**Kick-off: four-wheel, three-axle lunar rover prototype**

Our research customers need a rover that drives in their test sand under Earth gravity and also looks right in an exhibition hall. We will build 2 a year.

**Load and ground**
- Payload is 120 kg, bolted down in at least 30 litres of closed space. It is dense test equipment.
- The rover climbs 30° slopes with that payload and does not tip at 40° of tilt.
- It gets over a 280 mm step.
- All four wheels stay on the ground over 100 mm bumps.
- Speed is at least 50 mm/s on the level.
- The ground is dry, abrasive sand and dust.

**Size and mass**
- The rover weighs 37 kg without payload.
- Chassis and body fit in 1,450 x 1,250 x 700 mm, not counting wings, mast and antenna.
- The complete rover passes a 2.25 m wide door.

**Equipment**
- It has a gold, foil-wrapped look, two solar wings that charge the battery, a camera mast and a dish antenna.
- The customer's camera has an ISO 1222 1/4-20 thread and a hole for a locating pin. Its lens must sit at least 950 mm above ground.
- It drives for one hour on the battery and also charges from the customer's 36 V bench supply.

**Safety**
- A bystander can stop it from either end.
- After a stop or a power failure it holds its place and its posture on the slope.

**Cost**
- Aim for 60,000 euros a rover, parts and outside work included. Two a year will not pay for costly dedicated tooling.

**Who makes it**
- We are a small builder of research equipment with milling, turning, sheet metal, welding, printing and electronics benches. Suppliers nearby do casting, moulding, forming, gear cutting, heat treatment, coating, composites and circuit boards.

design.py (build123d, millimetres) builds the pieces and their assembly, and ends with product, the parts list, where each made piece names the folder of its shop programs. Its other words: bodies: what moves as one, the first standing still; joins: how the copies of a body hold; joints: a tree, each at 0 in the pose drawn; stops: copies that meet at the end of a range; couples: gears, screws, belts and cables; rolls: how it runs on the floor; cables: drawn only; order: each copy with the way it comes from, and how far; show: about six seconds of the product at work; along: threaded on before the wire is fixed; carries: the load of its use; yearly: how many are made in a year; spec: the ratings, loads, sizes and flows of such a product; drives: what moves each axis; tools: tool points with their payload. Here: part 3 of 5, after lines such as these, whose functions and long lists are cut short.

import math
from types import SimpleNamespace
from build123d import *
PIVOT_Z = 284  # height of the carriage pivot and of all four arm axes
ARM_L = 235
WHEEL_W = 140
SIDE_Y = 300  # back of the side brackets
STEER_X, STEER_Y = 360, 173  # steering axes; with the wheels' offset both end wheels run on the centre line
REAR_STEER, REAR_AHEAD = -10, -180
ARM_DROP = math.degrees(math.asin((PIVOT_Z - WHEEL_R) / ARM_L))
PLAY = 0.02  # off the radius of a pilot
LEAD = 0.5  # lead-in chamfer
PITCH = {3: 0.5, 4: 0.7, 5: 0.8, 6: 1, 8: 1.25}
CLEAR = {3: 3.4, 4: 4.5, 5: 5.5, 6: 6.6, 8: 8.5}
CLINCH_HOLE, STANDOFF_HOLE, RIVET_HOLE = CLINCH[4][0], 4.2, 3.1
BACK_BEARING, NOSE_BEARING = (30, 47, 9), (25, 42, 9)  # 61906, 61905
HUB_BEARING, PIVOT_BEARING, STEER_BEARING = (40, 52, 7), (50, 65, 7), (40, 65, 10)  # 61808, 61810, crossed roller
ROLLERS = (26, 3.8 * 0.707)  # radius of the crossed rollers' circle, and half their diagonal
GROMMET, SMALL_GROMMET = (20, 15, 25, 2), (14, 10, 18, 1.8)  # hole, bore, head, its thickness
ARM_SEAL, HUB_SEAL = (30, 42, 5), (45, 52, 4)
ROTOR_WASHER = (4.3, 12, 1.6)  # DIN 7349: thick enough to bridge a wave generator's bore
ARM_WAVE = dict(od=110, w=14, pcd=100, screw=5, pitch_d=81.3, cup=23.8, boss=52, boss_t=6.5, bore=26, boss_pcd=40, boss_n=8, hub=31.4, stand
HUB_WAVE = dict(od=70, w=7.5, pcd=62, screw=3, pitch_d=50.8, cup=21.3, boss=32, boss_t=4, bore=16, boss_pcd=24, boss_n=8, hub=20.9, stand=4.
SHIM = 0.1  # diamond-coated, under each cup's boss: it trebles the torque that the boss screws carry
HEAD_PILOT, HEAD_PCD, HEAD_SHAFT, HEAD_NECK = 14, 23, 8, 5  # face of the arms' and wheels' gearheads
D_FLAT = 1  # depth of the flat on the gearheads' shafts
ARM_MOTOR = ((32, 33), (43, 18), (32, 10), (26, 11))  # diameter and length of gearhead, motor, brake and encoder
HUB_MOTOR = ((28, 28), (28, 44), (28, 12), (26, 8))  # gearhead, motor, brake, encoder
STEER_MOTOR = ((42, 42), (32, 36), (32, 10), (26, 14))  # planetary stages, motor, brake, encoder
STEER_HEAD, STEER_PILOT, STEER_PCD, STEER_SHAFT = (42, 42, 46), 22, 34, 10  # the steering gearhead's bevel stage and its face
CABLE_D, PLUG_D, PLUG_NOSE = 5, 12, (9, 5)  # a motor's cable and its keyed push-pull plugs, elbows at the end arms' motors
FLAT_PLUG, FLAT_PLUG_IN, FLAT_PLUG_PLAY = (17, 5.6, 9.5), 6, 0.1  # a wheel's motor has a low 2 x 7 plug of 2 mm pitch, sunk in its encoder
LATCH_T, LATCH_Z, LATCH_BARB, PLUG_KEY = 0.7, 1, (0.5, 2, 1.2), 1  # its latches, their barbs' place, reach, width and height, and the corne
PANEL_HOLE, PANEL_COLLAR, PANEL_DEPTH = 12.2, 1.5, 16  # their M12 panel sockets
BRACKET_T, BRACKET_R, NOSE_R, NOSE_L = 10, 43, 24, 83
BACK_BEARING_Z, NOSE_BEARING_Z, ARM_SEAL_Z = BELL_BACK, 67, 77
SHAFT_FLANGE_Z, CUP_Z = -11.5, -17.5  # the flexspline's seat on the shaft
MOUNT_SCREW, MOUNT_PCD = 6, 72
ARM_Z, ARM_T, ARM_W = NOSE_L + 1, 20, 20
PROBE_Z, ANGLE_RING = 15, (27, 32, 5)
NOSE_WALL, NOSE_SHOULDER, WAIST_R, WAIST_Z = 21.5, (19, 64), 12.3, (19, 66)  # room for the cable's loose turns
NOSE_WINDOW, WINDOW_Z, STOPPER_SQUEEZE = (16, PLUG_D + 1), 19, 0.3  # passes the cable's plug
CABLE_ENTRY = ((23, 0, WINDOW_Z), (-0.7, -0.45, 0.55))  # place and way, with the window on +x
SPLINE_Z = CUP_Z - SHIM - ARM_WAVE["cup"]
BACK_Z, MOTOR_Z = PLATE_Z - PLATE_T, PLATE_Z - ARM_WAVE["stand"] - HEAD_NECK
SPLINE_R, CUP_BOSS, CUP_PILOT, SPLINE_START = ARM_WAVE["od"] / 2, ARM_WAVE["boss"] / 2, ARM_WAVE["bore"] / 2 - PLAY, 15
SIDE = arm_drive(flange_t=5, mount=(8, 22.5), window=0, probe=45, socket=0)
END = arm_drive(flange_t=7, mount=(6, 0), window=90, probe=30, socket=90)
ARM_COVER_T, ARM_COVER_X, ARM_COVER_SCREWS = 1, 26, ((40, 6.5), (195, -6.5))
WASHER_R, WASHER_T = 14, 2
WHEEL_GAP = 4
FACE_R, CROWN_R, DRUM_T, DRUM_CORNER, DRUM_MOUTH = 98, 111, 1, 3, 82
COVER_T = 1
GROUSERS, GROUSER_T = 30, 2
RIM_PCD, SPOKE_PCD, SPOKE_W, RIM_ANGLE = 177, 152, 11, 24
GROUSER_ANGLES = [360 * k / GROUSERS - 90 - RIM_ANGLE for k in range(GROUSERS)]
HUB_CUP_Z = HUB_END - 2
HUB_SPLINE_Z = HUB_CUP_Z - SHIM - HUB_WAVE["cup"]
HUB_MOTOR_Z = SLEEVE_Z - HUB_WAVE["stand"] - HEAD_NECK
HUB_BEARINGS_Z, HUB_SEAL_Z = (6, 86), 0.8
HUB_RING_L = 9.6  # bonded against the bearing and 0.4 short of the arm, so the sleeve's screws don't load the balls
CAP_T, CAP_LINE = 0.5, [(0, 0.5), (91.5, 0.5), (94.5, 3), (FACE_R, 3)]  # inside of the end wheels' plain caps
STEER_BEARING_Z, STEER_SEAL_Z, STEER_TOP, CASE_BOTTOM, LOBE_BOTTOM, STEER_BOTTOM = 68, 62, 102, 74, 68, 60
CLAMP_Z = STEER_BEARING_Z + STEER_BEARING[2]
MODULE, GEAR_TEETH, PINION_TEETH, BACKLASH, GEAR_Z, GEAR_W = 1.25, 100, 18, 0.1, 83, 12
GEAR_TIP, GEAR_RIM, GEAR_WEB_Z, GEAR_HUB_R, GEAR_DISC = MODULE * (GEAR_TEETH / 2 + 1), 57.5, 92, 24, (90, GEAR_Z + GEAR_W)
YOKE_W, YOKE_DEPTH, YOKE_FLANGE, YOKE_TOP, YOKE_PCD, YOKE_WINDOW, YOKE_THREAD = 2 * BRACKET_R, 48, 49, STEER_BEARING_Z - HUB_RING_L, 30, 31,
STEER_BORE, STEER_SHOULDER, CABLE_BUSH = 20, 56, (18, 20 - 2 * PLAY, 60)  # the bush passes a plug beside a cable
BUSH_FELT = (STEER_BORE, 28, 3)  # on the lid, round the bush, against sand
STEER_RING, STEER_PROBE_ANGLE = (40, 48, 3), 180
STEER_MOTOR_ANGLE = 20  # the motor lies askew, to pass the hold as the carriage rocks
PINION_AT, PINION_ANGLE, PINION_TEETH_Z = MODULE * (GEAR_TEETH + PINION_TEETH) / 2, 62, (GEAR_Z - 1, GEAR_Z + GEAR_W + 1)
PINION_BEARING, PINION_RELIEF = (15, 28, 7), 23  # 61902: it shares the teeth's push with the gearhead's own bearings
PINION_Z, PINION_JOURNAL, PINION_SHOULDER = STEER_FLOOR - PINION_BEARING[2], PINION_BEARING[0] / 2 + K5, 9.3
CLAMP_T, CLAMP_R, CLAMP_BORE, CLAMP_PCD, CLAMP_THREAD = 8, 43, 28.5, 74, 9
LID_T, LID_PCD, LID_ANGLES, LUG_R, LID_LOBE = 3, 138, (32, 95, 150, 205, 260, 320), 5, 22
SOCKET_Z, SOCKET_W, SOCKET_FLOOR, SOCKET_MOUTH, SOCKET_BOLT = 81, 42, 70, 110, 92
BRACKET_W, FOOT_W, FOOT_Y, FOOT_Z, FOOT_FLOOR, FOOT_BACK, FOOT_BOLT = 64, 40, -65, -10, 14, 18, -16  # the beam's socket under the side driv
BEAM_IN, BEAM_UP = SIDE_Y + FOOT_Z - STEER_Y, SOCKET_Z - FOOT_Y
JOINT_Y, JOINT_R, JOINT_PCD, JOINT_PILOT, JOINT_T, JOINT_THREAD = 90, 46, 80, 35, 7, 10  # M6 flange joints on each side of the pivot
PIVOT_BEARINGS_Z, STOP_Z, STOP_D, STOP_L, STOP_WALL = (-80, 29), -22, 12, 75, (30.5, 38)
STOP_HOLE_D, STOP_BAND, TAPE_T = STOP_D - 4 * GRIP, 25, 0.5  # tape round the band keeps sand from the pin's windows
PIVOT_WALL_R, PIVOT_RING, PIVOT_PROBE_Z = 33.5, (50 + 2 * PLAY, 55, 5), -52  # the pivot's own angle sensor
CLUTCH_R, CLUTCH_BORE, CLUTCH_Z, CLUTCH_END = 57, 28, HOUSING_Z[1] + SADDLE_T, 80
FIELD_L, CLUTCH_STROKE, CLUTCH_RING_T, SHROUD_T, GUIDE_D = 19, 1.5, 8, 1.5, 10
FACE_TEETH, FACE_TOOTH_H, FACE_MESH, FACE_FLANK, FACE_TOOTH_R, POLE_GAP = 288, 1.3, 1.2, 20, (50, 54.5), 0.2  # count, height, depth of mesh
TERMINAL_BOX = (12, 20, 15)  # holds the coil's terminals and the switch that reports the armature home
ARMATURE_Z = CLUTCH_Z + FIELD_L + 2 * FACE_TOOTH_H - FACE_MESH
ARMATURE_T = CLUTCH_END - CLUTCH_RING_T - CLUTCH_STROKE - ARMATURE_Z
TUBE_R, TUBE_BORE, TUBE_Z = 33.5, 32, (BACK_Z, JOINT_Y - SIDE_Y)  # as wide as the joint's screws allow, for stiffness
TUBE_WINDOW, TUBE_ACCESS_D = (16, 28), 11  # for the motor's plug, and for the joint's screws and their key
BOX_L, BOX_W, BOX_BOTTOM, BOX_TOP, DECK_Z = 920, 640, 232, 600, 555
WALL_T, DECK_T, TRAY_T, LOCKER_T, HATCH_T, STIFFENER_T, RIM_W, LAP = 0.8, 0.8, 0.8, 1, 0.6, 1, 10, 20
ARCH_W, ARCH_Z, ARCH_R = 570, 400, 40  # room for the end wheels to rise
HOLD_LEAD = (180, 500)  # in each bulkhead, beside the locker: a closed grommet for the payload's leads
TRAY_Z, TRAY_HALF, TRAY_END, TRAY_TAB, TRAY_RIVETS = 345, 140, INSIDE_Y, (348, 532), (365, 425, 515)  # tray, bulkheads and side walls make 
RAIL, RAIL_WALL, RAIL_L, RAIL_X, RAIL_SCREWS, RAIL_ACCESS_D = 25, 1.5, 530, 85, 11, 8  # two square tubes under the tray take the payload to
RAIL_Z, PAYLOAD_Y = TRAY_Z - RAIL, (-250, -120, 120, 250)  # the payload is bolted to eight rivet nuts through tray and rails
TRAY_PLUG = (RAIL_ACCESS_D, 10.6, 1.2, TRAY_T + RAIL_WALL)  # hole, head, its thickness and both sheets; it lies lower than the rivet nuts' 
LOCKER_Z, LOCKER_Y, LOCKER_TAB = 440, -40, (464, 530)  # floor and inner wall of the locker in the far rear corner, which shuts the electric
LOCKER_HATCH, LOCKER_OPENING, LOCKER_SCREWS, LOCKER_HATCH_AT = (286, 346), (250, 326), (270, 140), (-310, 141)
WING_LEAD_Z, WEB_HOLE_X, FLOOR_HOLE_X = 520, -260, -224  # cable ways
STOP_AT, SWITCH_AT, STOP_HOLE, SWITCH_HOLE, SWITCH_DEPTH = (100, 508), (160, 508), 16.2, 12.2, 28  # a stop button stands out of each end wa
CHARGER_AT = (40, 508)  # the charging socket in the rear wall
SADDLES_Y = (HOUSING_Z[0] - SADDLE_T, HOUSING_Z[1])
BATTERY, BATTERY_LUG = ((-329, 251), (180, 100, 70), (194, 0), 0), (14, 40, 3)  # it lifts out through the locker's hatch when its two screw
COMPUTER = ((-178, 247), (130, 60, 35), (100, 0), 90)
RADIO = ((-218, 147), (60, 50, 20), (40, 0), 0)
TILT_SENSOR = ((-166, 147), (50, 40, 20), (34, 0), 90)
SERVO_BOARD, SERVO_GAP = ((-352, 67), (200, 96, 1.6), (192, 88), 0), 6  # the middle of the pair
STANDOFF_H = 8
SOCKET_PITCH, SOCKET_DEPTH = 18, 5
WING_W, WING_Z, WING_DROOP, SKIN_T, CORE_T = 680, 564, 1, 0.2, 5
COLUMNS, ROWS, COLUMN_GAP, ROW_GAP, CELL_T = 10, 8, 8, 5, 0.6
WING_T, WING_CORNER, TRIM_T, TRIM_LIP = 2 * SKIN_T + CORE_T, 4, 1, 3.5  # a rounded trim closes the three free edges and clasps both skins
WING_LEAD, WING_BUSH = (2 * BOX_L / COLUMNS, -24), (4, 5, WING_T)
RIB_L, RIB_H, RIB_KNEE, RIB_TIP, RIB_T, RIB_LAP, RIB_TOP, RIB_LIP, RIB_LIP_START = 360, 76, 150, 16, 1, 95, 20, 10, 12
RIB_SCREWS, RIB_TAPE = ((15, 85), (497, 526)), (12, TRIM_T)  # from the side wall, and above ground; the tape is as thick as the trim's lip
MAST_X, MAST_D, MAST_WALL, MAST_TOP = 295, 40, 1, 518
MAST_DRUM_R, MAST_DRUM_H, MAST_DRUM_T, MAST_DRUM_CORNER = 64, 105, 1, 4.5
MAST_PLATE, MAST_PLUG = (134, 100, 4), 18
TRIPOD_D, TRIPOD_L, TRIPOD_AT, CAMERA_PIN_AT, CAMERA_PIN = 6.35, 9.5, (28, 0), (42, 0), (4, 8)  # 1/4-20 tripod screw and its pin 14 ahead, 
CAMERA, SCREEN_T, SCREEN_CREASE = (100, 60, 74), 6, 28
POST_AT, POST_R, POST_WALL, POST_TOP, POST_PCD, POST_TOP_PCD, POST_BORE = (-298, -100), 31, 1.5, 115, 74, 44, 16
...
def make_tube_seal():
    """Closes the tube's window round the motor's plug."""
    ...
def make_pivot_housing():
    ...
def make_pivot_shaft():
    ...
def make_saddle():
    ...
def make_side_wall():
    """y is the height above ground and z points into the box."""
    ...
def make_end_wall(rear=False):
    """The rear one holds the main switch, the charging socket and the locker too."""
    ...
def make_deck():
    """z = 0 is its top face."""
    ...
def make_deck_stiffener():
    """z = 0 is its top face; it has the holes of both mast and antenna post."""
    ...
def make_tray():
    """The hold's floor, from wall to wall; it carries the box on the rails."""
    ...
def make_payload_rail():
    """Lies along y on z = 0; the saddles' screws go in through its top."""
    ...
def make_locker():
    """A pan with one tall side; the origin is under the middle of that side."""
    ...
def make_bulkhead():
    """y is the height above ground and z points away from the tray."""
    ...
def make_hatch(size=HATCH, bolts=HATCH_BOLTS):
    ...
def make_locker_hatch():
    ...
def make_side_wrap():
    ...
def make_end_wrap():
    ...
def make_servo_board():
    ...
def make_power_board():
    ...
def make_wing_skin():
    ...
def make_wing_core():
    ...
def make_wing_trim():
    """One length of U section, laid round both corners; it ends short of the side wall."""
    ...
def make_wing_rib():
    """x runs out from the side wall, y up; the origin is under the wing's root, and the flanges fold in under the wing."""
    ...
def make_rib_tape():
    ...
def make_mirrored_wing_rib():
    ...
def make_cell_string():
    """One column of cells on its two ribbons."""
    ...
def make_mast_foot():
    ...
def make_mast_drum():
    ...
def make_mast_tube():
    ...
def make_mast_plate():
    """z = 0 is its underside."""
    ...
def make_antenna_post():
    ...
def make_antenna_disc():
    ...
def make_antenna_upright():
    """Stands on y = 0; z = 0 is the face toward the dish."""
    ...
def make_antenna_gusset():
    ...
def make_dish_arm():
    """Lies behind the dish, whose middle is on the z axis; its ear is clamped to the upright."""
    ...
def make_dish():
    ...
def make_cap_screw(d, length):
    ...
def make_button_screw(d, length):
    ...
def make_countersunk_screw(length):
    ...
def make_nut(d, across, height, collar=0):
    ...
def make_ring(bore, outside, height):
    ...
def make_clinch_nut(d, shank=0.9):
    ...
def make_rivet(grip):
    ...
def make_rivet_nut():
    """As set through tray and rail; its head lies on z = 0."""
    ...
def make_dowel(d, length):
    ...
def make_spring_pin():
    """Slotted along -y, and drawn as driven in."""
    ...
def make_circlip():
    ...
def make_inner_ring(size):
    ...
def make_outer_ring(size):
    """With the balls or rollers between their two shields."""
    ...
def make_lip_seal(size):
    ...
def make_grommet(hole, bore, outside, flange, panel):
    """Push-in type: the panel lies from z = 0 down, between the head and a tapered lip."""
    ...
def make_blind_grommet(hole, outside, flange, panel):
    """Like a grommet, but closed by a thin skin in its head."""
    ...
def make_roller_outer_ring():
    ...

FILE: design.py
def make_roller_inner_ring():
    """The row of crossed rollers is drawn as one ridge."""
    (bore, _, width), (p, h), c = STEER_BEARING, ROLLERS, STEER_BEARING[2] / 2
    with BuildPart() as ring:
        revolve(half_section([(bore / 2, 0, LEAD), (p - 0.25, 0), (p - 0.25, c - h), (p, c - h), (p + h, c), (p, c + h), (p - 0.25, c + h), (p - 0.25, width), (bore / 2, width, LEAD)]), Axis.Z)
    return ring.part


def make_circular_spline(wave):
    """The cup hangs below z = 0 and the motor comes from above; the fine teeth are drawn as smooth faces."""
    bore = 0.501 * wave["pitch_d"]
    with BuildPart() as ring:
        revolve(half_section([(bore, 0), (wave["od"] / 2, 0, LEAD), (wave["od"] / 2, wave["w"], LEAD), (bore, wave["w"])]), Axis.Z)
        drill(on_face(circle_of(wave["pcd"], 12), wave["w"]), wave["screw"] + 0.5, wave["w"])
    return ring.part


def make_flexspline(wave):
    r, t, low, boss = 0.4965 * wave["pitch_d"], 0.012 * wave["pitch_d"], -wave["cup"], wave["boss"] / 2
    with BuildPart() as cup:
        revolve(half_section([(wave["bore"] / 2, low, LEAD), (boss, low), (boss, low + t / 2), (r - 4 * t, low + t / 2), (r - t / 2, low + 4 * t), (r - t / 2, -t), (r, 0), (r, wave["w"]), (r - 1.5 * t, wave["w"]),
                              (r - 1.5 * t, low + 4.5 * t), (r - 4.5 * t, low + 1.5 * t), (boss, low + 1.5 * t), (boss, low + wave["boss_t"]), (wave["bore"] / 2, low + wave["boss_t"])]), Axis.Z)
        drill(on_face(circle_of(wave["boss_pcd"], wave["boss_n"]), low, True), wave["screw"] + 0.5, wave["boss_t"])
    return cup.part


def make_friction_shim(wave):
    with BuildPart() as shim:
        Cylinder(wave["boss"] / 2, SHIM, align=ON)
        Hole(wave["bore"] / 2 + 0.1)
        drill(on_face(circle_of(wave["boss_pcd"], wave["boss_n"]), SHIM), wave["screw"] + 0.5, SHIM)
    return shim.part


def make_cable_seal():
    """A slit stopper for a window on +x: it holds the fixed end of the cable's loose turns."""
    with BuildPart() as stopper:
        extrude(nose_window(SIDE, STOPPER_SQUEEZE), amount=5)
        add(make_ring(2 * NOSE_WALL, 2 * (NOSE_R - PLAY), NOSE_L), mode=Mode.INTERSECT)
        with Locations(facing(*CABLE_ENTRY)):
            Cylinder(CABLE_D / 2, 20, mode=Mode.SUBTRACT)
    return stopper.part


def d_section(d):
    with BuildSketch() as sketch:
        Circle(d / 2)
        with Locations((d - D_FLAT, 0)):
            Rectangle(d, d, mode=Mode.SUBTRACT)
    return sketch.sketch


def make_wave_generator(wave):
    r, race, top = 0.477 * wave["pitch_d"], 0.41 * wave["pitch_d"], wave["w"] - 0.3
    with BuildPart() as plug:
        revolve(half_section([(0, 0), (r, 0, 0.3), (r, top, 0.3), (race + 1.2, top), (race + 1.2, top - 2), (race - 1.2, top - 2), (race - 1.2, top), (wave["hub"] / 2, top),
                              (wave["hub"] / 2, wave["w"] + wave["stand"], LEAD), (0, wave["w"] + wave["stand"])]), Axis.Z)
        extrude(d_section(HEAD_SHAFT), amount=wave["w"] + wave["stand"], mode=Mode.SUBTRACT)
    return plug.part


def make_gearhead(motor):
    """Its face lies on z = 0 and its shaft points up."""
    d, length = motor[0]
    with BuildPart() as head:
        revolve(half_section([(0, -length), (d / 2, -length, 0.4), (d / 2, 0, 0.4), (HEAD_PILOT / 2 - PLAY, 0), (HEAD_PILOT / 2 - PLAY, 2, 0.3), (5.05, 2), (5.05, -8), (0, -8)]), Axis.Z)
        drill(on_face(HEAD_BOLTS, 0), 3, 6)
    return head.part


def make_motor_stage(motor, k, socket=None):
    """The k-th can behind the gearhead: motor, brake or encoder; the last has the keyed socket for all of them, on +x or in its end."""
    d, length = motor[k]
    top = -sum(l for _, l in motor[:k])
    with BuildPart() as can:
        revolve(half_section([(0, top), (d / 2, top, 0.4), (d / 2, top - length, 1), (0, top - length)]), Axis.Z)
        if socket == "side":
            drill([facing((d / 2, 0, top - length / 2), X)], *PLUG_NOSE)
        elif socket:
            extrude(Pos(0, 0, top - length) * flat_plug_section(FLAT_PLUG_PLAY), amount=FLAT_PLUG_IN, mode=Mode.SUBTRACT)
            with Locations((0, 0, top - length + LATCH_Z - FLAT_PLUG_PLAY)):
                Box(FLAT_PLUG[0] + 2 * (LATCH_BARB[0] + FLAT_PLUG_PLAY), *[size + 2 * FLAT_PLUG_PLAY for size in LATCH_BARB[1:]], align=ON, mode=Mode.SUBTRACT)
    return can.part


def flat_plug_section(play=0):
    with BuildSketch() as sketch:
        Rectangle(FLAT_PLUG[0] + 2 * play, FLAT_PLUG[1] + 2 * play)
        chamfer(sketch.vertices().sort_by_distance((*FLAT_PLUG[:2], 0))[0], PLUG_KEY)
    return sketch.sketch


def make_wheel_plug():
    """The encoder's end lies on z = 0 and the cable leaves toward -z; two latches spring into its socket."""
    (length, width, height), (reach, wide, high) = FLAT_PLUG, LATCH_BARB
    with BuildPart() as plug:
        extrude(Pos(0, 0, FLAT_PLUG_IN) * flat_plug_section(), amount=-height)
        with Locations((0, 0, FLAT_PLUG_IN - 1)):
            with GridLocations(length - 3 * LATCH_T, 0, 2, 1):
                Box(LATCH_T, width, height, align=UNDER, mode=Mode.SUBTRACT)
        with BuildSketch(Plane.XZ):
            with Locations((0, LATCH_Z)):
                Trapezoid(length + 2 * reach, high, math.degrees(math.atan2(high, reach)), align=(Align.CENTER, Align.MIN))
            Rectangle(length - 2 * LATCH_T, 2 * height, mode=Mode.SUBTRACT)
        extrude(amount=wide / 2, both=True)
    return plug.part


def make_gearhead_shaft(wave):
    end = HEAD_NECK + wave["w"] + wave["stand"] - 0.3
    with BuildPart() as shaft:
        with Locations((0, 0, HEAD_NECK)):
            Cylinder(5, HEAD_NECK + 8, align=UNDER)
        extrude(d_section(HEAD_SHAFT - 0.02), amount=end)
        drill(on_face([(0, 0)], end), 4, 9)
    return shaft.part


def make_steering_gearhead():
    """Its face lies on z = 0 and its shaft points up; the planetary stages lie on +x."""
    (length, width, height), (d, stages) = STEER_HEAD, STEER_MOTOR[0]
    with BuildPart() as head:
        with BuildSketch():
            RectangleRounded(length, width, 4)
        extrude(amount=-height)
        Cylinder(STEER_PILOT / 2 - PLAY, 2, align=ON)
        with Locations(facing((length / 2, 0, -height / 2), X)):
            Cylinder(d / 2 - 0.5, stages, align=ON)
        drill(on_face([(0, 0)], 2), STEER_SHAFT + 2.1, 10)
        drill(on_face(STEER_HEAD_BOLTS, 0), 3, 6)
    return head.part


def make_steering_motor_shaft():
    """Its collar keeps the pinion down on its bearing."""
    face = STEER_TOP + LID_T
    with BuildPart() as shaft:
        with Locations((0, 0, -8)):
            Cylinder(STEER_SHAFT / 2 + 1, 8 + face - PINION_TEETH_Z[1] - 0.3, align=ON)
        extrude(d_section(STEER_SHAFT - 0.02), amount=face - PINION_Z - 1)
    return shaft.part


def make_angle_probe():
    with BuildPart() as probe:
        revolve(half_section([(0, 0), (2.5, 0, 0.3), (2.5, 12), (3.2, 12), (3.2, 17, LEAD), (0, 17)]), Axis.Z)
    return probe.part


def face_teeth():
    """Radial wedges on z = 0, each half a pitch wide at the middle of the mesh."""
    slope, middle = math.tan(math.radians(FACE_FLANK)), FACE_TOOTH_H - FACE_MESH / 2
    with BuildPart() as tooth:
        for r in FACE_TOOTH_R:
            with BuildSketch(Plane.YZ.offset(r)):
                Trapezoid(math.pi * r / FACE_TEETH + 2 * middle * slope, FACE_TOOTH_H, 90 - FACE_FLANK, align=(Align.CENTER, Align.MIN))
        loft(ruled=True)
    return [place * tooth.part for place in PolarLocations(0, FACE_TEETH).local_locations]


def make_clutch_field():
    """Coil and magnets lie inside, and its shroud keeps sand from the teeth."""
    rim, teeth = CLUTCH_END - CLUTCH_Z - 0.5, face_teeth()
    with BuildPart() as field:
        revolve(half_section([(CLUTCH_BORE, -3, LEAD), (JOINT_PILOT - PLAY, -3, LEAD), (JOINT_PILOT - PLAY, 0), (CLUTCH_R, 0, LEAD), (CLUTCH_R, rim), (CLUTCH_R - SHROUD_T, rim),
                              (CLUTCH_R - SHROUD_T, FIELD_L), (CLUTCH_BORE, FIELD_L)]), Axis.Z)
        with Locations((CLUTCH_R + TERMINAL_BOX[0] / 2 - 1, 0, FIELD_L / 2)):
            Box(*TERMINAL_BOX)
        drill(on_face(JOINT_BOLTS, FIELD_L), CLEAR[6], FIELD_L)
        drill(on_face(JOINT_BOLTS, FIELD_L), TUBE_ACCESS_D, FIELD_L - JOINT_T)
        with Locations((0, 0, FIELD_L)):
            add(teeth)
    return field.part


def make_clutch_armature():
    """Its teeth hang from z = 0, and its pole face reaches down inside them."""
    r, rim, pole = CLUTCH_R - SHROUD_T - 0.5, FACE_TOOTH_R[0] - 2, CLUTCH_Z + FIELD_L + POLE_GAP - ARMATURE_Z
    teeth = face_teeth()
    with BuildPart() as armature:
        revolve(half_section([(CLUTCH_BORE + 0.5, pole), (rim, pole), (rim, 0), (r, 0), (r, ARMATURE_T, LEAD), (CLUTCH_BORE + 0.5, ARMATURE_T)]), Axis.Z)
        drill(on_face(CLUTCH_GUIDES, ARMATURE_T), GUIDE_D + 0.08, ARMATURE_T - pole)
        with Locations(Rot(0, 0, 180 / FACE_TEETH) * FLIP):
            add(teeth)
    return armature.part


def make_clutch_ring():
    """Its pins hang from z = 0: they guide the armature, take its torque and hold its return springs."""
    r = CLUTCH_R - SHROUD_T - 0.3
    with BuildPart() as ring:
        revolve(half_section([(CLUTCH_BORE, 0), (r, 0), (r, CLUTCH_RING_T, LEAD), (CLUTCH_BORE, CLUTCH_RING_T, LEAD)]), Axis.Z)
        with Locations(*CLUTCH_GUIDES):
            Cylinder(GUIDE_D / 2, CLUTCH_STROKE + ARMATURE_T + LEAD, align=UNDER)
        drill(on_face(JOINT_BOLTS, CLUTCH_RING_T), 6, CLUTCH_RING_T)
    return ring.part


def make_panel_socket():
    """Its collar lies on z = 0 and the plug comes from above."""
    with BuildPart() as socket:
        revolve(half_section([(0, PANEL_COLLAR), (7.5, PANEL_COLLAR, LEAD), (7.5, 0), (6, 0), (6, -8), (5, -8), (5, -PANEL_DEPTH), (0, -PANEL_DEPTH)]), Axis.Z)
        drill(on_face([(0, 0)], PANEL_COLLAR), *PLUG_NOSE)
    return socket.part


def make_locker_unit(unit):
    """A cased unit with its sockets on top and tapped holes in its base; the battery has a lug at each end instead."""
    length, width, height = unit[1]
    with BuildPart() as case:
        with BuildSketch():
            RectangleRounded(length, width, 4)
        extrude(amount=height)
        if unit is BATTERY:
            with BuildSketch():
                RectangleRounded(length + 2 * BATTERY_LUG[0], BATTERY_LUG[1], 4)
            extrude(amount=BATTERY_LUG[2])
            drill(on_face(grid_of(unit), BATTERY_LUG[2]), CLEAR[4], BATTERY_LUG[2])
        else:
            drill(on_face(grid_of(unit), 0, True), 4, 8)
        with Locations((0, 0, height)):
            with GridLocations(SOCKET_PITCH, 0, sockets_of(unit), 1):
                Box(14, 8, SOCKET_DEPTH, align=UNDER, mode=Mode.SUBTRACT)
    return case.part


def make_stop_button():
    with BuildPart() as body:
        Cylinder(10, 5, align=ON)
        fillet(body.edges().group_by(Axis.Z)[-1], 1.2)
        Cylinder(8, 9.5, align=UNDER)
        drill(on_face([(0, 0)], 5), 13.42, 5)
    return body.part


def make_stop_head():
    with BuildPart() as head:
        with Locations((0, 0, 13)):
            Cylinder(15, 14, align=ON)
        fillet(head.edges().group_by(Axis.Z)[-1], 7)
        fillet(head.edges().group_by(Axis.Z)[0], 1.5)
        with Locations((0, 0, 4.2)):
            Cylinder(6.56, 20, align=ON)
        with BuildSketch(Plane.XY.offset(27)):  # arrows that show the way to turn
            with PolarLocations(0, 3):
                SlotArc(CenterArc((0, 0), 5.7, 0, 60), 1.05)
            with PolarLocations(5.7, 3):
                RegularPolygon(2.1, 3, rotation=30)
        extrude(amount=-0.7, mode=Mode.SUBTRACT)
    return head.part


def make_stop_nut():
    """Drawn under a panel of 2."""
    with BuildPart() as nut:
        with BuildSketch(Plane.XY.offset(-2)):
            Circle(10)
            Circle(8, mode=Mode.SUBTRACT)
            with PolarLocations(10, 12):
                Circle(1, mode=Mode.SUBTRACT)
        extrude(amount=-4)
    return nut.part


def make_stop_contacts():
    with BuildPart() as contacts:
        with BuildSketch(Plane.XY.offset(-9.5)):
            RectangleRounded(20, 20, 2)
        extrude(amount=-6)
        with Locations((0, 0, -SWITCH_DEPTH)):
            with GridLocations(8.8, 0, 2, 1):
                Box(8.5, 17.8, 12.5, align=ON)
            with GridLocations(8.8, 13.32, 2, 2):
                Box(2.8, 0.5, 6, align=UNDER)
    return contacts.part


def make_main_switch():
    """Collar above z = 0, thread and contacts below."""
    with BuildPart() as body:
        revolve(half_section([(0, 6), (9, 6, 1), (9, 0), (6, 0), (6, -10), (5, -10), (5, -SWITCH_DEPTH), (0, -SWITCH_DEPTH)]), Axis.Z)
    return body.part


def make_switch_lever():
    with BuildPart() as lever:
        revolve(half_section([(0, 6), (1.8, 6), (3, 22, 1), (0, 22)]), Axis.Z)
    return lever.part


def make_camera_body():
    length, width, height = CAMERA
    with BuildPart() as body:
        Box(length, width, height, align=ON)
        fillet(body.edges().filter_by(lambda e: e.center().Z > 1), 12)
        with Locations((-length / 2, 0, 6)):
            Box(18, 40, 52, align=ON)  # its battery
        with Locations(Location((length / 2 - 5, 0, 44), (0, 90, 0))):
            Cylinder(24, 14, align=ON)
        drill([facing((length / 2 + 9, 0, 44), X)], 40, 7)
        drill(on_face([TRIPOD_AT], 0, True), TRIPOD_D, 7.5)
        drill(on_face([CAMERA_PIN_AT], 0, True), 4.5, 5)
        Box(12, 8, 5, align=ON, mode=Mode.SUBTRACT)
        with BuildSketch(Plane.XZ.offset(width / 2)):  # its screen, folded shut
            with Locations((3, 35)):
                RectangleRounded(length - 18, height - 20, 9)
        extrude(amount=SCREEN_T)
        chamfer(body.edges().group_by(Axis.Y)[0], 2.5)
        with BuildSketch(Plane.YZ):  # its lower third slopes in
            Polygon((-width / 2, 0), (-width / 2 - SCREEN_T, SCREEN_CREASE), (-width / 2 - SCREEN_T, 0), align=None)
        extrude(amount=length, both=True, mode=Mode.SUBTRACT)
    return body.part


def make_camera_lens():
    with BuildPart() as lens:
        with Locations(Location((CAMERA[0] / 2 + 2, 0, 44), (0, 90, 0))):
            Cylinder(20, 3, align=ON)
    return lens.part


def make_dish_feed():
    with BuildPart() as feed:
        revolve(half_section([(0, 9), (18, 9, 2), (18, 0), (4, 0), (4, -12, LEAD), (2.2, -12), (2.2, -8), (0, -8)]), Axis.Z)
    return feed.part


# ================================================================ where the modules stand
HALF_TURN, UPEND = Rot(0, 0, 180), Rot(90, 0, 0)
SIDES = [Location(), HALF_TURN]  # rear carriage and near side; front carriage and far side
CASES = [s * Pos(-STEER_X, -STEER_Y, PIVOT_Z) for s in SIDES]
YOKES = [Pos(-STEER_X, -STEER_Y, PIVOT_Z) * Rot(0, 0, REAR_STEER), Pos(STEER_X, STEER_Y, PIVOT_Z)]
LEGS = ["near", "far", "rear", "front"]
DRIVES = [s * Pos(0, -SIDE_Y, PIVOT_Z) * UPEND for s in SIDES] + [y * UPEND * Pos(0, 0, -BRACKET_T / 2) for y in YOKES]
KINDS, KIND_NAMES = [SIDE, SIDE, END, END], ["Side", "Side", "End", "End"]
ARM_ANGLES = [-ARM_DROP, -ARM_DROP, ARM_DROP - 180, -ARM_DROP]
SHAFTS = [d * Rot(0, 0, a) for d, a in zip(DRIVES, ARM_ANGLES)]
ARMS = [s * Pos(0, 0, ARM_Z) for s in SHAFTS]
SLEEVES = [a * Pos(ARM_L, 0, ARM_T + WHEEL_GAP) for a in ARMS]
WHEELS = [s * Rot(0, 0, RIM_ANGLE - a) for s, a in zip(SLEEVES, ARM_ANGLES)]
ARM_MOTORS = [d * Pos(0, 0, MOTOR_Z) for d in DRIVES]
WINDOWS = [d * Rot(0, 0, kind.window) for d, kind in zip(DRIVES, KINDS)]
PINIONS = [c * Pos(*PINION_XY) * Rot(0, 0, PINION_ANGLE + 180 + (180 + (PINION_ANGLE - steer) * GEAR_TEETH) / PINION_TEETH) for c, steer in zip(CASES, (REAR_STEER, 180))]
STEER_MOTORS = [c * Pos(*PINION_XY, STEER_TOP + LID_T) * Rot(0, 0, STEER_MOTOR_ANGLE) * FLIP for c in CASES]
STEER_BARRELS = [m * Plane((STEER_HEAD[0] / 2, 0, -STEER_HEAD[2] / 2), x_dir=-Y, z_dir=-X).location for m in STEER_MOTORS]
PIVOT = Plane((0, 0, PIVOT_Z), x_dir=-X, z_dir=Y).location
BEAMS = [s * Plane((FOOT_FLOOR, -SIDE_Y - FOOT_Z, PIVOT_Z + FOOT_Y), x_dir=-X, z_dir=(0, BEAM_UP, -BEAM_IN)).location for s in SIDES]
SIDE_WALLS = [s * Plane((0, -BOX_W / 2, 0), x_dir=-X, z_dir=Y).location for s in SIDES]
END_WALLS = [s * Plane((-BOX_L / 2, 0, 0), x_dir=Y, z_dir=X).location for s in SIDES]
BULKHEADS = [s * Plane((WALL_T - TRAY_HALF, 0, 0), x_dir=-Y, z_dir=-X).location for s in SIDES]
WINGS = [s * Pos(0, -BOX_W / 2, WING_Z) * Rot(WING_DROOP, 0, 0) for s in SIDES]
MAST, POST_BASE = Pos(MAST_X, 0, DECK_Z), Pos(*POST_AT, DECK_Z)
CAMERA_BASE = MAST * Pos(0, 0, MAST_TOP + MAST_PLATE[2])
UPRIGHT_BASE = POST_BASE * Pos(0, 0, DISC_TOP) * UPEND
DISH = POST_BASE * Pos(0, DISH_OUT, DISC_TOP + TRUNNION_Z) * Rot(0, DISH_TILT, 0) * Pos(DISH_DOWN, 0, -DISH_DEPTH - DISH_T)
FLOOR_Z, LOCKER_FLOOR = TRAY_Z + TRAY_T, LOCKER_Z + LOCKER_T
STOPS, MAIN_SWITCH, CHARGER = [w * Pos(*STOP_AT) * FLIP for w in END_WALLS], *[END_WALLS[0] * Pos(*at) * FLIP for at in (SWITCH_AT, CHARGER_AT)]
FLOOR_PORTS = on_face(FLOOR_HOLES, LOCKER_Z, True)
RIBS = [[s * Plane((e * BOX_L / 2, -BOX_W / 2, WING_Z), x_dir=-Y, z_dir=-X).location for s in SIDES] for e in (-1, 1)]

WHEEL_PLUGS = [s * Pos(0, 0, HUB_MOTOR_Z - sum(l for _, l in HUB_MOTOR)) for s in SLEEVES]


def copies(shape, frames, places=(Location(),)):
    """One copy at each place of each frame."""
    return [f * p * shape for f in frames for p in places]


def lifted(*heights):
    return [Pos(0, 0, z) for z in heights]


if __name__ == "__main__":
    here = [Location()]
    drum_sides = [Pos(0, 0, COVER_T), Pos(0, 0, WHEEL_W - COVER_T) * FLIP]
    arm_spline, arm_cup = [Pos(0, 0, SPLINE_Z) * Rot(0, 0, SPLINE_START) * FLIP], [Pos(0, 0, SPLINE_Z) * FLIP]
    hub_wave, hub_motor = [Pos(0, 0, HUB_SPLINE_Z) * FLIP], lifted(HUB_MOTOR_Z)
    rotor_ends = [d * Pos(0, 0, SPLINE_Z) for d in DRIVES]
    probe_ports = [d * kind.probe_port for d, kind in zip(DRIVES, KINDS)]
    steer_probes = [c * Pos(*STEER_PROBE_XY, STEER_TOP + LID_T) for c in CASES]
    assembly = Compound(children=[
        # wheels
        *copies(make_drum_half(), WHEELS, drum_sides),  # Drum half
        *copies(make_grouser(), WHEELS, [Rot(0, 0, a) * Pos(0, GROUSER_T / 2, WHEEL_W / 2) * UPEND for a in GROUSER_ANGLES]),  # Grouser
        *copies(make_clinch_nut(4), WHEELS, [s * p for s in drum_sides for p in on_face(RIM_BOLTS, DRUM_T)]),  # Drum nut
        *copies(make_outer_cover(), WHEELS, lifted(WHEEL_W - COVER_T)),  # Outer cover
        *copies(make_inner_cover(), WHEELS),  # Inner cover
        *copies(make_button_screw(4, 5), WHEELS, on_face(RIM_BOLTS, WHEEL_W)),  # Outer rim screw
        *copies(make_button_screw(4, 5), WHEELS, on_face(RIM_BOLTS, 0, True)),  # Inner rim screw
        *copies(make_button_screw(3, 6), WHEELS, on_face(SPOKE_BOLTS, WHEEL_W)),  # Spoke screw
        *copies(make_button_screw(3, 5), WHEELS, on_face(HUB_BOLTS, 0, True)),  # Hub screw
        *copies(make_hub_cap(), WHEELS[2:], [Pos(0, 0, WHEEL_W + CAP_LINE[-1][1]) * FLIP]),  # Hub cap
        *copies(make_hub(), WHEELS),  # Hub
        *copies(make_spider(), WHEELS),  # Spider
        *copies(make_countersunk_screw(10), WHEELS, on_face(SPIDER_BOLTS, WHEEL_W - COVER_T)),  # Spider screw
        *copies(make_outer_ring(HUB_BEARING), WHEELS, lifted(*HUB_BEARINGS_Z)),  # Hub bearing outer ring
        *copies(make_inner_ring(HUB_BEARING), WHEELS, lifted(*HUB_BEARINGS_Z)),  # Hub bearing inner ring
        *copies(make_lip_seal(HUB_SEAL), WHEELS, lifted(HUB_SEAL_Z)),  # Hub seal
        *copies(make_hub_seal_ring(), SLEEVES, lifted(HUB_BEARINGS_Z[0] - HUB_RING_L)),  # Hub seal ring
        *copies(make_motor_sleeve(), SLEEVES),  # Motor sleeve
        *copies(make_circular_spline(HUB_WAVE), SLEEVES, hub_wave),  # Wheel circular spline
        *copies(make_flexspline(HUB_WAVE), WHEELS, hub_wave),  # Wheel flexspline
        *copies(make_wave_generator(HUB_WAVE), SLEEVES, hub_wave),  # Wheel wave generator
        *copies(make_cap_screw(3, 12), SLEEVES, on_face(HUB_SPLINE_BOLTS, HUB_SPLINE_Z)),  # Wheel spline screw
        *copies(make_cap_screw(3, 10), WHEELS, on_face(HUB_CUP_BOLTS, HUB_CUP_Z - SHIM - HUB_WAVE["boss_t"], True)),  # Wheel cup screw
        *copies(make_friction_shim(HUB_WAVE), WHEELS, lifted(HUB_CUP_Z - SHIM)),  # Wheel shim
        *copies(make_gearhead(HUB_MOTOR), SLEEVES, hub_motor),  # Wheel gearhead
        *copies(make_motor_stage(HUB_MOTOR, 1), SLEEVES, hub_motor),  # Wheel motor
        *copies(make_motor_stage(HUB_MOTOR, 2), SLEEVES, hub_motor),  # Wheel brake
        *copies(make_motor_stage(HUB_MOTOR, 3, "end"), SLEEVES, hub_motor),  # Wheel encoder
        *copies(make_wheel_plug(), WHEEL_PLUGS),  # Wheel plug
        *copies(make_gearhead_shaft(HUB_WAVE), SLEEVES, hub_motor),  # Wheel gearhead shaft
        *copies(make_countersunk_screw(8), SLEEVES, on_face(HEAD_BOLTS, HUB_MOTOR_Z + 4)),  # Wheel motor screw
        *copies(make_ring(*ROTOR_WASHER), SLEEVES, lifted(HUB_SPLINE_Z)),  # Wheel rotor washer
        *copies(make_button_screw(4, 8), SLEEVES, lifted(HUB_SPLINE_Z + ROTOR_WASHER[2])),  # Wheel rotor screw
        # arms and their drives
        *copies(make_swing_arm(), ARMS),  # Swing arm
        *copies(make_cap_screw(3, 16), SLEEVES, on_face(EYE_BOLTS, 4 - WHEEL_GAP - ARM_T, True)),  # Sleeve screw
        *copies(make_arm_cover(), ARMS, lifted(-ARM_COVER_T)),  # Arm cover
        *copies(make_button_screw(3, 6), ARMS, on_face(ARM_COVER_SCREWS, -ARM_COVER_T, True)),  # Arm cover screw
        *copies(make_groove_potting(), SHAFTS),  # Groove potting
        *copies(make_arm_washer(), ARMS, lifted(ARM_T)),  # Arm washer
        *copies(make_button_screw(5, 10), ARMS, lifted(ARM_T + WASHER_T)),  # Arm screw
        *copies(make_arm_housing(SIDE), DRIVES[:2]),  # Side arm housing
        *copies(make_arm_housing(END), DRIVES[2:]),  # End arm housing
        *copies(make_arm_shaft(), SHAFTS[:2]),  # Side arm shaft
        *copies(make_arm_shaft(), SHAFTS[2:]),  # End arm shaft
        *copies(make_outer_ring(BACK_BEARING), DRIVES, lifted(BACK_BEARING_Z)),  # Back bearing outer ring
        *copies(make_inner_ring(BACK_BEARING), DRIVES, lifted(BACK_BEARING_Z)),  # Back bearing inner ring
        *copies(make_outer_ring(NOSE_BEARING), DRIVES, lifted(NOSE_BEARING_Z)),  # Arm bearing outer ring
        *copies(make_inner_ring(NOSE_BEARING), DRIVES, lifted(NOSE_BEARING_Z)),  # Arm bearing inner ring
        *copies(make_lip_seal(ARM_SEAL), DRIVES, [Pos(0, 0, ARM_SEAL_Z + ARM_SEAL[2]) * FLIP]),  # Arm seal
        *copies(make_arm_seal_ring(), DRIVES, lifted(NOSE_BEARING_Z + NOSE_BEARING[2])),  # Arm seal ring
        *copies(make_ring(*ANGLE_RING), SHAFTS, lifted(PROBE_Z - ANGLE_RING[2] / 2)),  # Angle ring
        *copies(make_angle_probe(), probe_ports, lifted(ANGLE_RING[1] / 2 + 0.5 - NOSE_R)),  # Angle probe
        *copies(make_nut(5, 8, 2.5), probe_ports),  # Probe nut
        *copies(make_cable_seal(), WINDOWS),  # Cable seal
        *copies(make_circular_spline(ARM_WAVE), DRIVES[:2], arm_spline),  # Side arm circular spline
        *copies(make_flexspline(ARM_WAVE), SHAFTS[:2], arm_cup),  # Side arm flexspline
        *copies(make_wave_generator(ARM_WAVE), DRIVES[:2], arm_cup),  # Side arm wave generator
        *copies(make_cap_screw(5, 12), SHAFTS[:2], on_face(CUP_BOLTS, CUP_Z - SHIM - ARM_WAVE["boss_t"], True)),  # Side arm cup screw
        *copies(make_friction_shim(ARM_WAVE), SHAFTS[:2], lifted(CUP_Z - SHIM)),  # Side arm shim
        *copies(make_motor_plate(), DRIVES[:2]),  # Side motor plate
        *copies(make_cap_screw(5, 30), DRIVES[:2], on_face(SPLINE_BOLTS, SIDE.flange_z)),  # Side spline screw
        *copies(make_cap_screw(MOUNT_SCREW, 20), DRIVES[:2], on_face(SIDE.mount_bolts, BRACKET_T)),  # Side drive screw
        *copies(make_circular_spline(ARM_WAVE), DRIVES[2:], arm_spline),  # End arm circular spline
        *copies(make_flexspline(ARM_WAVE), SHAFTS[2:], arm_cup),  # End arm flexspline
        *copies(make_wave_generator(ARM_WAVE), DRIVES[2:], arm_cup),  # End arm wave generator
        *copies(make_cap_screw(5, 12), SHAFTS[2:], on_face(CUP_BOLTS, CUP_Z - SHIM - ARM_WAVE["boss_t"], True)),  # End arm cup screw
        *copies(make_friction_shim(ARM_WAVE), SHAFTS[2:], lifted(CUP_Z - SHIM)),  # End arm shim
        *copies(make_motor_plate(), DRIVES[2:]),  # End motor plate
        *copies(make_cap_screw(5, 25), DRIVES[2:], on_face(SPLINE_BOLTS, BACK_Z, True)),  # End spline screw
        *copies(make_cap_screw(MOUNT_SCREW, 20), DRIVES[2:], on_face(END.mount_bolts, BRACKET_T)),  # End drive screw
        *copies(make_gearhead(ARM_MOTOR), ARM_MOTORS),  # Arm gearhead
        *copies(make_motor_stage(ARM_MOTOR, 1), ARM_MOTORS),  # Arm motor
        *copies(make_motor_stage(ARM_MOTOR, 2), ARM_MOTORS),  # Arm brake
        *copies(make_motor_stage(ARM_MOTOR, 3, "side"), [m * Rot(0, 0, kind.socket) for m, kind in zip(ARM_MOTORS, KINDS)]),  # Arm encoder
        *copies(make_gearhead_shaft(ARM_WAVE), ARM_MOTORS),  # Arm gearhead shaft
        *copies(make_countersunk_screw(8), ARM_MOTORS, on_face(HEAD_BOLTS, 4)),  # Arm motor screw
        *copies(make_ring(*ROTOR_WASHER), rotor_ends),  # Arm rotor washer
        *copies(make_button_screw(4, 8), rotor_ends[:2], lifted(ROTOR_WASHER[2])),  # Side arm rotor screw
        *copies(make_button_screw(4, 8), rotor_ends[2:], lifted(ROTOR_WASHER[2])),  # End arm rotor screw
        # steering
        *copies(make_yoke(), YOKES),  # Yoke
        *copies(make_steering_housing(), CASES),  # Steering housing
        *copies(make_roller_outer_ring(), CASES, lifted(STEER_BEARING_Z)),  # Steering bearing outer ring
        *copies(make_roller_inner_ring(), CASES, lifted(STEER_BEARING_Z)),  # Steering bearing inner ring
        *copies(make_bearing_clamp(), CASES, lifted(CLAMP_Z)),  # Bearing clamp
        *copies(make_cap_screw(4, 16), CASES, on_face(CLAMP_BOLTS, CLAMP_Z + CLAMP_T)),  # Clamp screw
        *copies(make_lip_seal(HUB_SEAL), CASES, lifted(STEER_SEAL_Z)),  # Steering seal
        *copies(make_hub_seal_ring(), CASES, lifted(YOKE_TOP)),  # Hub seal ring
        *copies(make_steering_gear(), YOKES),  # Steering gear
        *copies(make_cap_screw(5, 16), YOKES, on_face(YOKE_BOLTS, GEAR_DISC[1])),  # Yoke screw
        *copies(make_spring_pin(), YOKES, on_face(YOKE_PINS, GEAR_DISC[1])),  # Yoke pin
        *copies(make_ring(*CABLE_BUSH), YOKES, lifted(YOKE_FLANGE)),  # Cable bush
        *copies(make_ring(*BUSH_FELT), CASES, lifted(STEER_TOP + LID_T)),  # Bush felt
        *copies(make_ring(*STEER_RING), YOKES, lifted(GEAR_DISC[1])),  # Steering angle ring
        *copies(make_angle_probe(), steer_probes, lifted(GEAR_DISC[1] + STEER_RING[2] + 0.5 - STEER_TOP - LID_T)),  # Angle probe
        *copies(make_nut(5, 8, 2.5), steer_probes),  # Probe nut
        *copies(make_steering_pinion(), PINIONS),  # Steering pinion
        *copies(make_outer_ring(PINION_BEARING), PINIONS, lifted(PINION_Z)),  # Pinion bearing outer ring
        *copies(make_inner_ring(PINION_BEARING), PINIONS, lifted(PINION_Z)),  # Pinion bearing inner ring
        *copies(make_steering_lid(), CASES, lifted(STEER_TOP)),  # Steering lid
        *copies(make_button_screw(3, 8), CASES, on_face(LID_BOLTS, STEER_TOP + LID_T)),  # Lid screw
        *copies(make_steering_gearhead(), STEER_MOTORS),  # Steering gearhead
        *copies(make_motor_stage(STEER_MOTOR, 1), STEER_BARRELS),  # Steering motor
        *copies(make_motor_stage(STEER_MOTOR, 2), STEER_BARRELS),  # Steering brake
        *copies(make_motor_stage(STEER_MOTOR, 3, "side"), STEER_BARRELS),  # Steering encoder
        *copies(make_steering_motor_shaft(), PINIONS, [Pos(0, 0, STEER_TOP + LID_T) * FLIP]),  # Steering gearhead shaft
        *copies(make_countersunk_screw(8), CASES, on_face(STEER_MOTOR_BOLTS, STEER_TOP, True)),  # Steering motor screw
        # carriages and pivot
        *copies(make_side_bracket(), DRIVES[:2]),  # Side bracket
        *copies(make_beam(), BEAMS),  # Beam
        *copies(make_button_screw(5, 50), DRIVES[:2], [FOOT_HOLE]),  # Lower beam bolt
        *copies(make_nut(5, 8, 4.7, 1.5), DRIVES[:2], [FOOT_HOLE * Pos(0, 0, -FOOT_W) * FLIP]),  # Lower beam nut
        *copies(make_button_screw(5, 50), CASES, on_face([(SOCKET_BOLT, 0)], STEER_BOTTOM, True)),  # Upper beam bolt
        *copies(make_nut(5, 8, 4.7, 1.5), CASES, on_face([(SOCKET_BOLT, 0)], STEER_TOP)),  # Upper beam nut
        *copies(make_motor_tube(), DRIVES[:2]),  # Motor tube
        *copies(make_tube_seal(), DRIVES[:2]),  # Tube seal
        *copies(make_cap_screw(6, 25), DRIVES[:1], on_face(JOINT_BOLTS, TUBE_Z[1] + JOINT_T)),  # Rear joint screw
        *copies(make_cap_screw(6, 25), DRIVES[1:2], on_face(JOINT_BOLTS, TUBE_Z[1] + JOINT_T)),  # Front joint screw
        PIVOT * make_pivot_housing(),  # Pivot housing-1
        PIVOT * make_pivot_shaft(),  # Pivot shaft-1
        *copies(make_outer_ring(PIVOT_BEARING), [PIVOT], lifted(*PIVOT_BEARINGS_Z)),  # Pivot bearing outer ring
        *copies(make_inner_ring(PIVOT_BEARING), [PIVOT], lifted(*PIVOT_BEARINGS_Z)),  # Pivot bearing inner ring
        PIVOT * Pos(0, 0, PIVOT_BEARINGS_Z[0] - 2) * make_circlip(),  # Circlip-1
        PIVOT * facing((-STOP_L / 2, 0, STOP_Z), X) * make_dowel(STOP_D, STOP_L),  # Stop pin-1
        PIVOT * Pos(0, 0, STOP_Z - STOP_BAND / 2) * make_ring(2 * STOP_WALL[1], 2 * (STOP_WALL[1] + TAPE_T), STOP_BAND),  # Window tape-1
        PIVOT * Pos(0, 0, PIVOT_PROBE_Z - PIVOT_RING[2] / 2) * make_ring(*PIVOT_RING),  # Pivot angle ring-1
        *copies(make_angle_probe(), [PIVOT * PIVOT_PORT], lifted(PIVOT_RING[1] / 2 + 0.5 - PIVOT_WALL_R)),  # Angle probe
        *copies(make_nut(5, 8, 2.5), [PIVOT * PIVOT_PORT]),  # Probe nut
        *copies(make_saddle(), [PIVOT], lifted(*SADDLES_Y)),  # Saddle
        PIVOT * Pos(0, 0, CLUTCH_Z) * make_clutch_field(),  # Clutch field-1
        PIVOT * Pos(0, 0, ARMATURE_Z) * make_clutch_armature(),  # Clutch armature-1
        PIVOT * Pos(0, 0, CLUTCH_END - CLUTCH_RING_T) * make_clutch_ring(),  # Clutch ring-1
        *copies(make_cap_screw(6, 25), [PIVOT], on_face(JOINT_BOLTS, CLUTCH_Z + JOINT_T)),  # Clutch screw
        # box
        Pos(0, 0, TRAY_Z) * make_tray(),  # Tray-1
        *copies(make_bulkhead(), BULKHEADS),  # Bulkhead
        *copies(make_rivet(WALL_T + TRAY_T), BULKHEADS, on_face(FLOOR_RIVET_POINTS, WALL_T)),  # Floor rivet
        *copies(make_payload_rail(), RAILS),  # Payload rail
        *copies(make_rivet_nut(), here, on_face(PAYLOAD_BOLTS, FLOOR_Z)),  # Payload nut
        *copies(make_cap_screw(4, 10), here, on_face(SADDLE_BOLTS, RAIL_Z + RAIL_WALL)),  # Saddle screw
        *copies(make_blind_grommet(*TRAY_PLUG), here, on_face(SADDLE_BOLTS, FLOOR_Z)),  # Tray plug
        *copies(make_blind_grommet(GROMMET[0], GROMMET[2], GROMMET[3], WALL_T), BULKHEADS, on_face([HOLD_LEAD], WALL_T)),  # Lead grommet
        LOCKER * make_locker(),  # Locker-1
        *copies(make_rivet(WALL_T + LOCKER_T), LOCKER_BULKHEAD_RIVETS + LOCKER_REAR_RIVETS + LOCKER_SIDE_RIVETS),  # Locker rivet
        Pos(0, 0, DECK_Z) * make_deck(),  # Deck-1
        *copies(make_deck_stiffener(), STIFFENERS, lifted(LIP_Z)),  # Deck stiffener
        *copies(make_rivet(DECK_T + STIFFENER_T), here, on_face(TOP_RIVET_POINTS, DECK_Z)),  # Top rivet
        Pos(0, 0, DECK_Z) * make_hatch(),  # Hatch-1
        Pos(*LOCKER_HATCH_AT, DECK_Z) * make_locker_hatch(),  # Locker hatch-1
        *copies(make_button_screw(4, 8), here, on_face(HATCH_BOLTS + LOCKER_NUTS, DECK_Z + HATCH_T)),  # Hatch screw
        *copies(make_clinch_nut(4, 0.75), here, on_face(HATCH_BOLTS, LIP_Z - WALL_T, True)),  # Hatch nut
        *copies(make_clinch_nut(4, 0.75), here, on_face(LOCKER_NUTS, LIP_Z, True)),  # Locker hatch nut
        *copies(make_side_wall(), SIDE_WALLS),  # Side wall
        END_WALLS[0] * make_end_wall(rear=True),  # Rear wall-1
        END_WALLS[1] * make_end_wall(),  # Front wall-1
        *copies(make_rivet(2 * WALL_T), SIDE_WALLS, on_face(CORNER_RIVET_POINTS, 0, True)),  # Corner rivet
        *copies(make_rivet(WALL_T + DECK_T), SIDE_WALLS, on_face(SIDE_RIVET_POINTS, 0, True)),  # Side rivet
        *copies(make_rivet(WALL_T + DECK_T), END_WALLS, on_face(END_RIVET_POINTS, 0, True)),  # End rivet
        *copies(make_side_wrap(), SIDES, [Pos(0, -BOX_W / 2, BOX_BOTTOM) * UPEND]),  # Side wrap
        *copies(make_end_wrap(), END_WALLS, [Pos(0, ARCH_Z, 0) * Rot(0, 180, 0)]),  # End wrap
        *copies(make_panel_socket(), FLOOR_PORTS),  # Floor socket
        *copies(make_nut(12, 15, 2.5), FLOOR_PORTS, [Pos(0, 0, -LOCKER_T) * FLIP]),  # Floor socket nut
        *copies(make_panel_socket(), WEB_PORTS),  # Web socket
        *copies(make_nut(12, 15, 2.5), WEB_PORTS, [Pos(0, 0, -LOCKER_T) * FLIP]),  # Web socket nut
        *copies(make_grommet(*GROMMET, LOCKER_T), [WEB_GROMMET, *on_face([FLOOR_GROMMET], LOCKER_Z, True)]),  # Web grommet
        *copies(make_grommet(*SMALL_GROMMET, WALL_T), SIDE_WALLS, on_face([(-WING_LEAD[0], WING_LEAD_Z)], 0, True)),  # Wing grommet
        *copies(make_grommet(*GROMMET, DECK_T), here, on_face(DECK_HOLES, LIP_Z, True)),  # Deck grommet
        # electrics
        frame_of(BATTERY, LOCKER_FLOOR) * make_locker_unit(BATTERY),  # Battery-1
        *copies(make_cap_screw(4, 8), here, on_face(BATTERY_BOLTS, LOCKER_FLOOR + BATTERY_LUG[2])),  # Battery screw
        *copies(make_clinch_nut(4), here, on_face(BATTERY_BOLTS, LOCKER_Z, True)),  # Battery nut
        frame_of(COMPUTER, LOCKER_FLOOR) * make_locker_unit(COMPUTER),  # Computer-1
        frame_of(RADIO, LOCKER_FLOOR) * make_locker_unit(RADIO),  # Radio-1
        frame_of(TILT_SENSOR, LOCKER_FLOOR) * make_locker_unit(TILT_SENSOR),  # Tilt sensor-1
        *copies(make_button_screw(4, 8), here, on_face(UNIT_BOLTS, LOCKER_Z, True)),  # Unit screw
        *copies(make_servo_board(), SERVO_BOARDS),  # Servo board
        POWER_FRAME * make_power_board(),  # Power board-1
        *copies(make_ring(3, STANDOFF_HOLE, STANDOFF_H), here, on_face(BOARD_BOLTS, LOCKER_Z)),  # Standoff
        *copies(make_button_screw(3, 6), here, on_face(BOARD_BOLTS, BOARD_Z + SERVO_BOARD[1][2])),  # Board screw
        *copies(make_stop_button(), STOPS),  # Stop button
        *copies(make_stop_head(), STOPS),  # Stop button head
        *copies(make_stop_nut(), STOPS, lifted(2 - WALL_T)),  # Stop button nut
        *copies(make_stop_contacts(), STOPS),  # Stop button contacts
        MAIN_SWITCH * make_main_switch(),  # Main switch-1
        MAIN_SWITCH * make_switch_lever(),  # Main switch lever-1
        MAIN_SWITCH * Pos(0, 0, -WALL_T) * FLIP * make_nut(12, 15, 2.5),  # Main switch nut-1
        CHARGER * make_panel_socket(),  # Charging socket-1
        CHARGER * Pos(0, 0, -WALL_T) * FLIP * make_nut(12, 15, 2.5),  # Charging socket nut-1
        # wings
        *copies(make_wing_skin(), WINGS),  # Lower wing skin
        *copies(make_wing_core(), WINGS, lifted(SKIN_T)),  # Wing core
        *copies(make_ring(*WING_BUSH), WINGS, on_face([WING_LEAD], 0)),  # Wing bush
        *copies(make_wing_skin(), WINGS, lifted(SKIN_T + CORE_T)),  # Upper wing skin
        *copies(make_cell_string(), WINGS, [Pos(BOX_L * ((k + 0.5) / COLUMNS - 0.5), -WING_W / 2, WING_T) for k in range(COLUMNS)]),  # Cell string
        *copies(make_wing_trim(), WINGS),  # Wing trim
        *copies(make_rib_tape(), WINGS, [Pos(s * (BOX_L / 2 + RIB_T - RIB_TOP + RIB_TAPE[0] / 2), -RIB_L) for s in (-1, 1)]),  # Rib tape
        *copies(make_wing_rib(), RIBS[0]),  # Wing rib
        *copies(make_mirrored_wing_rib(), RIBS[1]),  # Mirrored wing rib
        *copies(make_button_screw(4, 6), END_WALLS, on_face(RIB_POINTS, -RIB_T, True)),  # Rib screw
        *copies(make_clinch_nut(4, 0.75), END_WALLS, on_face(RIB_POINTS, WALL_T)),  # Rib nut
        # mast and antenna
        MAST * make_mast_foot(),  # Mast foot-1

        *copies(make_button_screw(5, 8), [MAST], on_face(MAST_BOLTS, -DECK_T - STIFFENER_T, True)),  # Mast foot screw
        MAST * make_mast_tube(),  # Mast tube-1
        MAST * Pos(0, 0, MAST_DRUM_H) * FLIP * make_mast_drum(),  # Mast drum-1
        MAST * Pos(0, 0, MAST_TOP) * make_mast_plate(),  # Mast plate-1
        MAST * MAST_SCREW * make_button_screw(4, 8),  # Mast plate screw-1
        CAMERA_BASE * make_camera_body(),  # Camera-1
        CAMERA_BASE * make_camera_lens(),  # Camera lens-1
        MAST * Pos(*TRIPOD_AT, MAST_TOP) * FLIP * make_button_screw(TRIPOD_D, TRIPOD_L),  # Camera screw-1
        MAST * Pos(*CAMERA_PIN_AT, MAST_TOP) * make_dowel(*CAMERA_PIN),  # Camera pin-1
        POST_BASE * make_antenna_post(),  # Antenna post-1
        *copies(make_button_screw(4, 8), [POST_BASE], on_face(POST_BOLTS, -DECK_T - STIFFENER_T, True)),  # Post screw
        POST_BASE * make_antenna_disc(),  # Antenna disc-1
        *copies(make_countersunk_screw(10), [POST_BASE], on_face(DISC_BOLTS, DISC_TOP)),  # Disc screw
        UPRIGHT_BASE * make_antenna_upright(),  # Antenna upright-1
        *copies(make_button_screw(4, 12), [POST_BASE], on_face(UPRIGHT_BOLTS, DISC_TOP - DISC_T, True)),  # Upright screw
        POST_BASE * Plane((GUSSET[2] / 2, -UPRIGHT[2], DISC_TOP), x_dir=-Y, z_dir=-X).location * make_antenna_gusset(),  # Antenna gusset-1
        *copies(make_button_screw(4, 16), [UPRIGHT_BASE], on_face([(0, y) for y in GUSSET_SCREWS], 0, True)),  # Gusset screw
        DISH * Pos(0, 0, -DISH_ARM_T) * make_dish_arm(),  # Dish arm-1
        UPRIGHT_BASE * Pos(0, TRUNNION_Z, UPRIGHT[2]) * make_button_screw(6, 20),  # Trunnion bolt-1
        UPRIGHT_BASE * Pos(0, TRUNNION_Z, -DISH_ARM_T) * FLIP * make_nut(6, 10, 5.2, 1.8),  # Trunnion nut-1
        DISH * make_dish(),  # Dish-1
        DISH * Pos(0, 0, DISH_T) * make_dish_feed(),  # Dish feed-1
        DISH * Pos(0, 0, -DISH_ARM_T) * FLIP * make_nut(8, 13, 4),  # Feed nut-1
    ])


# ================================================================ the product
def made(name, material, finish, folder=None):
    return {name: {"folder": folder or name.lower().replace(" ", "_"), "material": material, "finish": finish}}


def bought(name, parts):
    """The parts of one unit: piece name, material, finish, grams and, if it has them, threads."""
    return {p[0]: {"bought": name, "material": p[1], "finish": p[2], "grams": p[3], **({"threads": p[4]} if p[4:] else {})} for p in parts}


def standard(name, *pieces, finish="stainless steel"):
    return {p: {"bought": name, "finish": finish} for p in pieces}


def threads(d, points, start, end, male=False, pitch=None):
    return [{"male": male, "d": d, "pitch": pitch or PITCH[d], "from": [x, y, start], "to": [x, y, end]} for x, y in points]


def bearing(piece, name, grams):
    return bought(name, [(f"{piece} outer ring", "bearing steel", "ground steel", 0.6 * grams), (f"{piece} inner ring", "bearing steel", "ground steel", 0.4 * grams)])


def strain_wave(piece, name, grams):
    return bought(name, [(f"{piece} circular spline", "cast iron", "grey steel", 0.5 * grams), (f"{piece} flexspline", "alloy steel", "bright steel", 0.2 * grams),
                         (f"{piece} wave generator", "bearing steel", "bright steel", 0.3 * grams)])


def shaft_thread(wave):
    end = HEAD_NECK + wave["w"] + wave["stand"] - 0.3
    return threads(4, [(0, 0)], end, end - 9)


def cased(piece, name, unit, finish, grams):
    return bought(name, [(piece, "aluminium", finish, grams, threads(4, grid_of(unit), 0, 8))])


def grommet(name, grams, *pieces):
    return {p: {"bought": name, "material": "rubber", "finish": "black rubber", "grams": grams} for p in pieces}


def of(piece, k=0, n=1):
    """The n copies of a piece that belong to the k-th module."""
    return [f"{piece}-{k * n + i + 1}" for i in range(n)]


def one(piece, k=0):
    return of(piece, k)[0]


def each(k, *pieces):
    """The k-th module's copies of several pieces, each a name or (name, copies a module)."""
    return [c for p in pieces for c in (of(p, k) if isinstance(p, str) else of(p[0], k, p[1]))]


def point(frame, x=0, y=0, z=0):
    return [round(v, 3) for v in (frame * Pos(x, y, z)).position]


def way(frame, x=0, y=0, z=0):
    return [round(v, 5) for v in ((frame * Pos(x, y, z)).position - frame.position).normalized()]


def put(names, direction=None, travel=40):
    names = [names] if isinstance(names, str) else names
    return {"put": names, "from": direction, "travel": travel} if direction else {"put": names}


def group(name, *steps):
    return {"group": name, "steps": list(steps)}


def rings(piece, i):
    return [one(f"{piece} outer ring", i), one(f"{piece} inner ring", i)]


GEAR_STEEL, SHAFT_STEEL = "case-hardening steel 16MnCr5", "alloy steel 42CrMo4"  # the shafts' bar is bought quenched and tempered
HARD, SOFT, SHEET, TITANIUM = "aluminium 7075-T6", "aluminium 6061-T6", "aluminium 5052-H32", "titanium grade 2"
PALE, WHITE, GOLD, BLACK = "#dccb96 anodised aluminium", "#f3efe4 paint", "#d9a520 anodised aluminium", "blackened steel"
HEAD_THREADS = threads(3, HEAD_BOLTS, 0, -6)
PIECES = {
    **made("Drum half", TITANIUM, "#b9a77c titanium"), **made("Grouser", TITANIUM, "#d8caa0 titanium"), **made("Outer cover", SOFT, PALE), **made("Inner cover", SOFT, PALE), **made("Hub cap", SHEET, "#b8ad8c anodised aluminium"),
    **made("Hub", TITANIUM, "titanium"), **made("Spider", HARD, "aluminium"), **made("Motor sleeve", HARD, "aluminium"), **made("Hub seal ring", "stainless steel 303", "stainless steel"),
